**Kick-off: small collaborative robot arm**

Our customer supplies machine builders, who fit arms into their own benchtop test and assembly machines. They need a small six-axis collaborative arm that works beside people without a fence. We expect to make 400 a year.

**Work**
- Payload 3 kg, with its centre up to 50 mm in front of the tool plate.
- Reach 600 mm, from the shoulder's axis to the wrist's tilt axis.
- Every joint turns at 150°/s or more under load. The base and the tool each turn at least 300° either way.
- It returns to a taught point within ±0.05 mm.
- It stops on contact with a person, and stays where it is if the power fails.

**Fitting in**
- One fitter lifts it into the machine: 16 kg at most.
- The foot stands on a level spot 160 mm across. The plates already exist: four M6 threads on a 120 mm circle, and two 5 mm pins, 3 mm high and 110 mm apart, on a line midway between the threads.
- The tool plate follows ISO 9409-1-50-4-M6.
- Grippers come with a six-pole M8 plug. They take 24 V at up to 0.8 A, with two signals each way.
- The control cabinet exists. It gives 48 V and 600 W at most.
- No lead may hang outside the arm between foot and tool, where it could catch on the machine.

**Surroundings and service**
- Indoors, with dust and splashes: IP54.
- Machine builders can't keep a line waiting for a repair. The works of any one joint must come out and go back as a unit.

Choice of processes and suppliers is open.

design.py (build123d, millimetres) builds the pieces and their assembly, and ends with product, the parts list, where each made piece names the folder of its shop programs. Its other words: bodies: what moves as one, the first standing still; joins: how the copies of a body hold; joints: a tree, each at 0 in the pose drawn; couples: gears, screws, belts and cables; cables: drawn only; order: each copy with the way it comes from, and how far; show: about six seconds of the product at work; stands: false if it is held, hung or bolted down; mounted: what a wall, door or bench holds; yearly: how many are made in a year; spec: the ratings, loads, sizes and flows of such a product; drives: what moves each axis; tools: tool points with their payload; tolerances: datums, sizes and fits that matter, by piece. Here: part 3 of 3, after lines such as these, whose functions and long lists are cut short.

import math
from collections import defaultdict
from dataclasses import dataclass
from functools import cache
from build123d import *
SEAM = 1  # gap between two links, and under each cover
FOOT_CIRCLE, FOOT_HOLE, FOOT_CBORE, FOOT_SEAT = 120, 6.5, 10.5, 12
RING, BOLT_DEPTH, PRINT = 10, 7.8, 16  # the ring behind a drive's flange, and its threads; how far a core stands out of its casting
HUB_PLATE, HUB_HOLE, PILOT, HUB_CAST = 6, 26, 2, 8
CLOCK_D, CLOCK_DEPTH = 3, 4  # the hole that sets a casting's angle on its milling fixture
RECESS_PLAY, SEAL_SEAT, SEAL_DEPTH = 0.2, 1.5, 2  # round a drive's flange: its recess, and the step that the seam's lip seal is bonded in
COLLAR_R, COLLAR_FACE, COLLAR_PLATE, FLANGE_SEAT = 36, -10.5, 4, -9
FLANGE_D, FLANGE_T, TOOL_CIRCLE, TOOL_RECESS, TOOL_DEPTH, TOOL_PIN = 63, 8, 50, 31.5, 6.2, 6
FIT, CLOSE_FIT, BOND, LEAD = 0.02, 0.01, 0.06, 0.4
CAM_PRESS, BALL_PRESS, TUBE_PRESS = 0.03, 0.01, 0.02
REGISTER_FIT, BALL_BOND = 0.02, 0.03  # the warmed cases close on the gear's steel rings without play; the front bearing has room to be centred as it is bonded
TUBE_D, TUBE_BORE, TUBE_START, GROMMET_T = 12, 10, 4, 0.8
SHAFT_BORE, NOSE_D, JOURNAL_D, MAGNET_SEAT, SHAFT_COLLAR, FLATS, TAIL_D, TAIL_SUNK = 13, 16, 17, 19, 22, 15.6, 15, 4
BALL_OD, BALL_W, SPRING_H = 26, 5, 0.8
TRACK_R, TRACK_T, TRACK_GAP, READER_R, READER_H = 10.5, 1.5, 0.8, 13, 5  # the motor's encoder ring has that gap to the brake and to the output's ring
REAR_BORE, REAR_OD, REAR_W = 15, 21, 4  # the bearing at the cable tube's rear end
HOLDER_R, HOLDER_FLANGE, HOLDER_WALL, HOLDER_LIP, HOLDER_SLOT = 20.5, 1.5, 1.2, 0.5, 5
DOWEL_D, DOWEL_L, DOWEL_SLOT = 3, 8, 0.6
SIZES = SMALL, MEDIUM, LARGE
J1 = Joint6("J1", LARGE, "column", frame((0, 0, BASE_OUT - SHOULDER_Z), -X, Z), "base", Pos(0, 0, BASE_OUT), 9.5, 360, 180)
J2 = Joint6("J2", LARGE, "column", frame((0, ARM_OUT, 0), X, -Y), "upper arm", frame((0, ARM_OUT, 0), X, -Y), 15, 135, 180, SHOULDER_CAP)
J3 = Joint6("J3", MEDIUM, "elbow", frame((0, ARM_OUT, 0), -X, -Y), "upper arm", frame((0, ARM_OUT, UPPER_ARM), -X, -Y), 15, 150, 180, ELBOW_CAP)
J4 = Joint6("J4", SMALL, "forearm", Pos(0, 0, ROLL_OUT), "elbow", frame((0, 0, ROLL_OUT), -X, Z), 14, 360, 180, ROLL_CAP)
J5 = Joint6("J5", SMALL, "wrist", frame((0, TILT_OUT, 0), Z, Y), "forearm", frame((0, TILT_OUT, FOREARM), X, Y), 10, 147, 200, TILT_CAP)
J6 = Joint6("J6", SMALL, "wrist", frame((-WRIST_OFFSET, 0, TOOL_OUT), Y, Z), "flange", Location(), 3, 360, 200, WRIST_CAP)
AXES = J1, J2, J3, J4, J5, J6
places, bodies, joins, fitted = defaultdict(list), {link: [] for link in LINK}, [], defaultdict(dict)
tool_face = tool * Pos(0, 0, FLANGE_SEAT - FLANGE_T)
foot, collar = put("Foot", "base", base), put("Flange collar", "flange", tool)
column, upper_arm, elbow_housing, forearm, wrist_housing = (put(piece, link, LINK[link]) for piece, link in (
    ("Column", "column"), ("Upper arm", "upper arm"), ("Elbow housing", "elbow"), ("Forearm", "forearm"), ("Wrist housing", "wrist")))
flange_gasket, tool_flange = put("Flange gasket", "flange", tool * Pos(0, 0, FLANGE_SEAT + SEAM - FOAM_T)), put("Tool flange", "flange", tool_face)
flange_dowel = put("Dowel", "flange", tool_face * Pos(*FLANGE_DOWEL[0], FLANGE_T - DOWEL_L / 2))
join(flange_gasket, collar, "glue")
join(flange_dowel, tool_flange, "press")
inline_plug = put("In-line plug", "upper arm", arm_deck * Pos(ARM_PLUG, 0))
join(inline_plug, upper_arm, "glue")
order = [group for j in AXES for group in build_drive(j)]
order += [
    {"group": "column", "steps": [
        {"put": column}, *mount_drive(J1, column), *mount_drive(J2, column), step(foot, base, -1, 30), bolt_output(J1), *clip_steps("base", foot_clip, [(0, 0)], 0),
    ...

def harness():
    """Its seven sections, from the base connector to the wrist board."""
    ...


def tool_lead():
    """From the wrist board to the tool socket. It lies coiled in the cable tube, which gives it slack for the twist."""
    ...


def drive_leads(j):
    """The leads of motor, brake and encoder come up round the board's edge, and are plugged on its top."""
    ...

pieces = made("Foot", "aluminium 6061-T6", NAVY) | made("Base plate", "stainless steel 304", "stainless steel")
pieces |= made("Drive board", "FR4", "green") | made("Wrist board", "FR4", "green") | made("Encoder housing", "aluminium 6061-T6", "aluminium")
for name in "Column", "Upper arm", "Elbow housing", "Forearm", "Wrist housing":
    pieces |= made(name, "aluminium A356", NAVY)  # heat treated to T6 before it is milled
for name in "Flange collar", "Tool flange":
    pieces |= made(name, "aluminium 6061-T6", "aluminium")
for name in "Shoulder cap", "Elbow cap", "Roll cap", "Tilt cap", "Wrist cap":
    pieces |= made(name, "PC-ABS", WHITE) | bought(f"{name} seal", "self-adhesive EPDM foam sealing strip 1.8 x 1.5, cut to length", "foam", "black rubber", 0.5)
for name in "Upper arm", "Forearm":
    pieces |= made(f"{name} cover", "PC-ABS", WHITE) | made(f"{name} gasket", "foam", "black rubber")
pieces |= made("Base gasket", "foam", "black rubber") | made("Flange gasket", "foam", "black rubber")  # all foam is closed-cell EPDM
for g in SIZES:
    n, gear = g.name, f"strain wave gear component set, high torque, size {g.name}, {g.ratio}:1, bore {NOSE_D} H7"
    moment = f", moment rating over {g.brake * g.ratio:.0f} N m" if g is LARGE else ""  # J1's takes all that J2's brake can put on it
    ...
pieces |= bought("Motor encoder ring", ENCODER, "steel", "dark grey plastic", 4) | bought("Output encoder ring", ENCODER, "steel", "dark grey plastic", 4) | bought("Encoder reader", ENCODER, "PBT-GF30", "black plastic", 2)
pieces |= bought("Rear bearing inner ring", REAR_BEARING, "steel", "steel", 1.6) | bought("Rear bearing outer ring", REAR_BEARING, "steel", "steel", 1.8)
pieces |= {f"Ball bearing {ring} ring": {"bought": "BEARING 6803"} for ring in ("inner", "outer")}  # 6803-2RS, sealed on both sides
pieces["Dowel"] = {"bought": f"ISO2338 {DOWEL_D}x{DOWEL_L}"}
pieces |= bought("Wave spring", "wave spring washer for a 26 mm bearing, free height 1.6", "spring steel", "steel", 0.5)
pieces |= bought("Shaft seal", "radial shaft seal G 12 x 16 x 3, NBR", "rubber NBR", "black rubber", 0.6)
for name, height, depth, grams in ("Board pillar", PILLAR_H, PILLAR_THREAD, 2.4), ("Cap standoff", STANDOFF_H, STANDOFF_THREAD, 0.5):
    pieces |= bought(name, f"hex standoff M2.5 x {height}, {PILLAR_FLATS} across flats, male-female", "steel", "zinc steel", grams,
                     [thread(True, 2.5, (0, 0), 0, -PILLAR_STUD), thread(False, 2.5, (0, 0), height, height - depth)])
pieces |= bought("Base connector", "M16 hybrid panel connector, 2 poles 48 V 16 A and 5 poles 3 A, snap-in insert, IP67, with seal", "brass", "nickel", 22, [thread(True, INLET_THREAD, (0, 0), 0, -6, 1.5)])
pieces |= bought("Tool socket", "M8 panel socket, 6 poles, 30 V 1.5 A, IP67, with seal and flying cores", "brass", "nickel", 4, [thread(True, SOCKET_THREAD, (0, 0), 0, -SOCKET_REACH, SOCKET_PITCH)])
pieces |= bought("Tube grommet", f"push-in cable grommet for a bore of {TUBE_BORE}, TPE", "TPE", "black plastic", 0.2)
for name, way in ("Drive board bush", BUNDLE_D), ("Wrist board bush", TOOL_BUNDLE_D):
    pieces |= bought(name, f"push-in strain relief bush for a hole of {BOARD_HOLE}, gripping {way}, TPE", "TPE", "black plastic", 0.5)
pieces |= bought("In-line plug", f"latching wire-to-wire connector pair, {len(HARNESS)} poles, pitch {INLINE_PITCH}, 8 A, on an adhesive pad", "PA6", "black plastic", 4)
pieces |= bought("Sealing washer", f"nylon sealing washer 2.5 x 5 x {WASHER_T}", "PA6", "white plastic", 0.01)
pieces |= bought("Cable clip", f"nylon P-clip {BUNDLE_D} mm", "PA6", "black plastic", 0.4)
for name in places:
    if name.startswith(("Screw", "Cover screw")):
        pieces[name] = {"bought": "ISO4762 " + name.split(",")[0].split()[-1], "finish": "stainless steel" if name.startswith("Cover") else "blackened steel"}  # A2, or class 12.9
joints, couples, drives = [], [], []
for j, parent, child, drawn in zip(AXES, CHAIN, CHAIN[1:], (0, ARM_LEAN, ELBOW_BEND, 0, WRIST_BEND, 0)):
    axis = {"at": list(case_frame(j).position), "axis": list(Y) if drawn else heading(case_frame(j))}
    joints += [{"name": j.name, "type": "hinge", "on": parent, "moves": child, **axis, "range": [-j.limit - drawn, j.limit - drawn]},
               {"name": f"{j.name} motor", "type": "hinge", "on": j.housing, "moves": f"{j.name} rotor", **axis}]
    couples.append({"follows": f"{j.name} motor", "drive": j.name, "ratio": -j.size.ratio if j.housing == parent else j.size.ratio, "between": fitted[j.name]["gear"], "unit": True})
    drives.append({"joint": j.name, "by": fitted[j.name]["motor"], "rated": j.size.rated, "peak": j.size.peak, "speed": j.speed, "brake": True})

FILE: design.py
def seat_points(j):
    """In a housing: the face that the drive bears on, its bore, the clocking hole, and the step that the seal stands on."""
    g = j.size
    points = (0, -g.bolt_circle / 2, g.shoulder), (g.case_d / 2, 0, g.shoulder + RING / 2), (CLOCK_D / 2, g.bolt_circle / 2, g.shoulder + 2), (g.seal_r - 0.6, 0, j.mouth + SEAL_DEPTH)
    return [list((j.at * Pos(point)).position) for point in points]


def hub_points(j):
    """In a hub: the face that the output bears on, its pilot, the dowel's slot, and the rim that the seal's lip runs on."""
    g = j.size
    points = (0, g.out_circle / 2, 0), (g.pilot_d / 2, 0, PILOT / 2), (DOWEL_D / 2, -g.out_circle / 2, -2), (g.seal_r, 0, j.mouth - SEAM)
    return [list((j.out * Pos(point)).position) for point in points]


def link_drawing(first, second=None, more=()):
    """The first seat's face, bore and clocking hole are the datums. The second seat's face holds its axis square to them within 0.08 degrees."""
    features = [{"at": first[1], "size": "H7"}, {"at": first[3], "place": LENGTH, "ra": 0.8}]
    if second:
        features += [{"at": second[1], "size": "H7", "position": AXIS_PLACE}, {"at": second[0], "place": FACE_PLACE}, {"at": second[3], "place": LENGTH, "ra": 0.8}]
    return {"general": "ISO 2768-mK", "datums": first[:3], "features": features + list(more)}


def on_axis(face, lengths, *rounds):
    """A turned piece: (r, z) on the face that it seats on and on each face that is held to it, then diameter, z, band and run-out of its fits. The first fit is its axis."""
    features = [{"at": [d / 2, 0, z], "size": band, **({"position": zone[0]} if zone else {})} for d, z, band, *zone in rounds]
    return {"general": "ISO 2768-mK", "datums": [[0, -face[0], face[1]], features[0]["at"]], "features": features + [{"at": [0, -r, z], "place": LENGTH} for r, z in lengths]}


# With these lengths the motor's encoder ring keeps 0.3 of each gap at the worst, the wave spring has 0.6 to 1.3, and a seam's lip is bent by 0.2 to 0.7.
LENGTH, AXIS_PLACE, FACE_PLACE, REGISTER_BAND = 0.05, 0.05, 0.03, [-0.01, 0.01]
RUN_OUT, FINE_BORED, GROUND_RUN_OUT = 0.025, 0.014, 0.008  # such gears allow about 0.015; the front bearing has 0.03 of play, in which it is centred
tolerances = {
    "Foot": link_drawing(hub_points(J1)), "Column": link_drawing(seat_points(J1), seat_points(J2)), "Upper arm": link_drawing(hub_points(J2), hub_points(J3)),
    "Elbow housing": link_drawing(seat_points(J3), hub_points(J4)), "Forearm": link_drawing(hub_points(J5), seat_points(J4)), "Wrist housing": link_drawing(seat_points(J5), seat_points(J6)),
    "Flange collar": link_drawing(hub_points(J6), more=[{"at": [FLANGE_D / 2, 0, FLANGE_SEAT - 0.5], "size": "H7"}]),
    "Tool flange": {"general": "ISO 2768-mK", "features": [{"at": [(FLANGE_D - FIT) / 2, 0, FLANGE_T / 2], "size": [FIT - 0.046, FIT]},  # 63 h8
                                                           {"at": [TOOL_RECESS / 2, 0, TOOL_DEPTH / 2], "size": "H7"}, {"at": [0, TOOL_CIRCLE / 2, FLANGE_T / 2], "size": "H7"}]},
    "Encoder housing": on_axis((-HOLDER_R + 1, 0), [(REAR_OD / 2 - 0.4, READER_H + REAR_W), (READER_R - 1, READER_H)],
                               (REAR_OD + FIT, READER_H + REAR_W / 2, [-FIT, 0.001]), (2 * READER_R, READER_H / 2, "H8", 0.05)),  # the bearing's seat is H7
}
for g in SIZES:
    n, journal, shoulder_r = g.name, JOURNAL_D + BALL_PRESS, MAGNET_SEAT / 2 - 0.6
    tolerances |= {
        f"Gear case {n}": on_axis((g.flange_d / 2 - 0.5, g.bearing), [(g.flange_d / 2 - 0.5, g.shoulder), (g.cup_d / 2 + 1.2, g.ring_front)],
                                  (g.register_d, g.ring_front + 1, REGISTER_BAND), (g.register_d, g.bearing + 2.5, REGISTER_BAND, FINE_BORED), (g.case_d - FIT, g.shoulder + RING / 2, "js7", 0.03)),
        f"Motor case {n}": on_axis((g.cup_d / 2 + 1.2, g.ring_back), [(BALL_OD / 2 - 0.7, g.front_ball), (g.case_d / 2 - 1, g.case_end)],
                                   (g.register_d, g.ring_back - 1, REGISTER_BAND), (BALL_OD + BALL_BOND, g.front_ball + 2, "JS7", FINE_BORED), (g.stator_d, g.stator_z + 4, "H6", RUN_OUT)),
        f"End shield {n}": on_axis((g.case_d / 2 - 1, g.case_end), [(BALL_OD / 2 - 1, g.case_end + BALL_W + SPRING_H), (BALL_OD / 2, g.brake_z)],
                                   (g.stator_d - CLOSE_FIT, g.case_end - 0.5, "js6"), (BALL_OD + CLOSE_FIT, g.case_end + 2, "JS6", RUN_OUT)),
        f"Rotor shaft {n}": on_axis((shoulder_r, g.front_ball + BALL_W), [(shoulder_r, g.case_end), (TAIL_D / 2 + 0.3, g.brake_back - TAIL_SUNK)],
                                    (journal, g.front_ball + 3, "js6"), (journal, g.case_end + 3, "js6", GROUND_RUN_OUT), (NOSE_D + CAM_PRESS, g.ring_back - 3, "js6", GROUND_RUN_OUT)),
        f"Cable tube {n}": on_axis((TUBE_BORE / 2 + 0.3, TUBE_START), [], (TUBE_D + TUBE_PRESS, g.bearing - 4, "js6"), (TUBE_D - FIT, g.tube_end - 4, "js6", RUN_OUT)),
    }

product = {
    "name": "Collaborative six-axis robot arm, 3 kg, 600 mm",
    "yearly": 400,
    "pieces": pieces,
    "bodies": bodies,
    "tolerances": tolerances,
    "joins": joins,  # "glue" is retaining compound on round seats, cyanoacrylate under the lip seals, and the adhesive back of foam; bushes and grommets hold by their ribs
    "joints": joints,
    "couples": couples,
    # The motors give 0.73, 0.48 and 0.25 N m, which is 61, 33 and 15 at the joints; the size 20 gear bears 64 on average.
    "drives": drives,
    "tools": [{"on": "Tool flange-1", "at": list(tool_face.position), "payload_kg": 3}],
    # Four rails of 48 V and CAN FD (white, blue) come from the supply box through the base connector, and pass from board to board.
    #   The box fuses each rail, limits its whole supply to 600 W, and earths the arm through the connector's shell.
    #   Motor rail, 12.5 A at most (three red cores of 0.5 mm2; three black ones are the return of all rails): the bridges only. The braking resistor stays on it when its contactor opens.
    #     Each core has a contact of its own, rated 5 A with all six loaded: it carries 4.2 A at 600 W, and 0.7 A in usual work.
    #   Logic rail, 1 A (orange), always on: each board's 3.3 V (controller, CAN, encoder), and the tool's 24 V.
    #   Gate rail, 0.2 A (green): the only feed of each board's 12 V for its gate drivers.
    #   Brake rail, 0.6 A (yellow): the only feed of the brake coils, through a resettable fuse on each board.
    # The stop button's two-channel relay opens the gate and brake rails and the motor contactor. No turning motor can feed the first two,
    #   so the bridges go dead and the brakes close whatever the controllers do. A controller can open its brake only while the gate rail is live.
    # To free someone, a key switch on the box opens the motor contactor and feeds the other three rails, from its battery if the power has failed. That opens no brake.
    #   With the arm supported, a button on the box's hand unit has one joint's controller open its brake while it is held. If that controller is dead,
    #   the button on its board, under its cap, opens the brake without it; a rod reaches J1's through the shoulder's opening.
    # Each joint: motor on the board's bridge (nine black cores of 0.25 mm2, three a phase, 8.5 A peak: 2.8 A a contact); brake on its switch (two yellow cores);
    #   encoder reader on its socket (white flat lead). The thermistor's two cores run beside the motor's to that socket, and aren't drawn
    # Tool socket: 24 V at 1 A, switched and current-limited (brown; blue is 0 V, as in IEC 60947-5-2), two outputs (black, white) and two inputs (grey, orange). The bus ends on the wrist board.
    # Cores that pass a cable tube are threaded with bare crimps and then housed. The plugs' housings aren't drawn
    "cables": harness() + tool_lead() + [core for j in AXES for core in drive_leads(j)],
    "order": order,  # each cap and cover closes after the leads under it are plugged, which is no step here
    "show": [
        {"move": {"J1": 45, "J2": -40, "J3": 45, "J5": -5}, "seconds": 1},
        {"move": {"J2": -65, "J3": 45, "J5": 20}, "seconds": 0.7},
        {"move": {"J6": 360}, "seconds": 1.9},
        {"move": {"J1": -50, "J2": -30, "J3": 75, "J4": 90, "J5": 40, "J6": 180}, "seconds": 1.4},
        {"move": {"J1": 0, "J2": 0, "J3": 0, "J4": 0, "J5": 0, "J6": 0}, "seconds": 1.3},
    ],
    "stands": False,
    "mounted": foot,
    "spec": {"grams": 14000, "volts": 48, "watts": 600, "ip": 54, "mates": [["Tool flange-1", f"PCD {TOOL_CIRCLE}"], ["Foot-1", f"PCD {FOOT_CIRCLE}"]]},
}
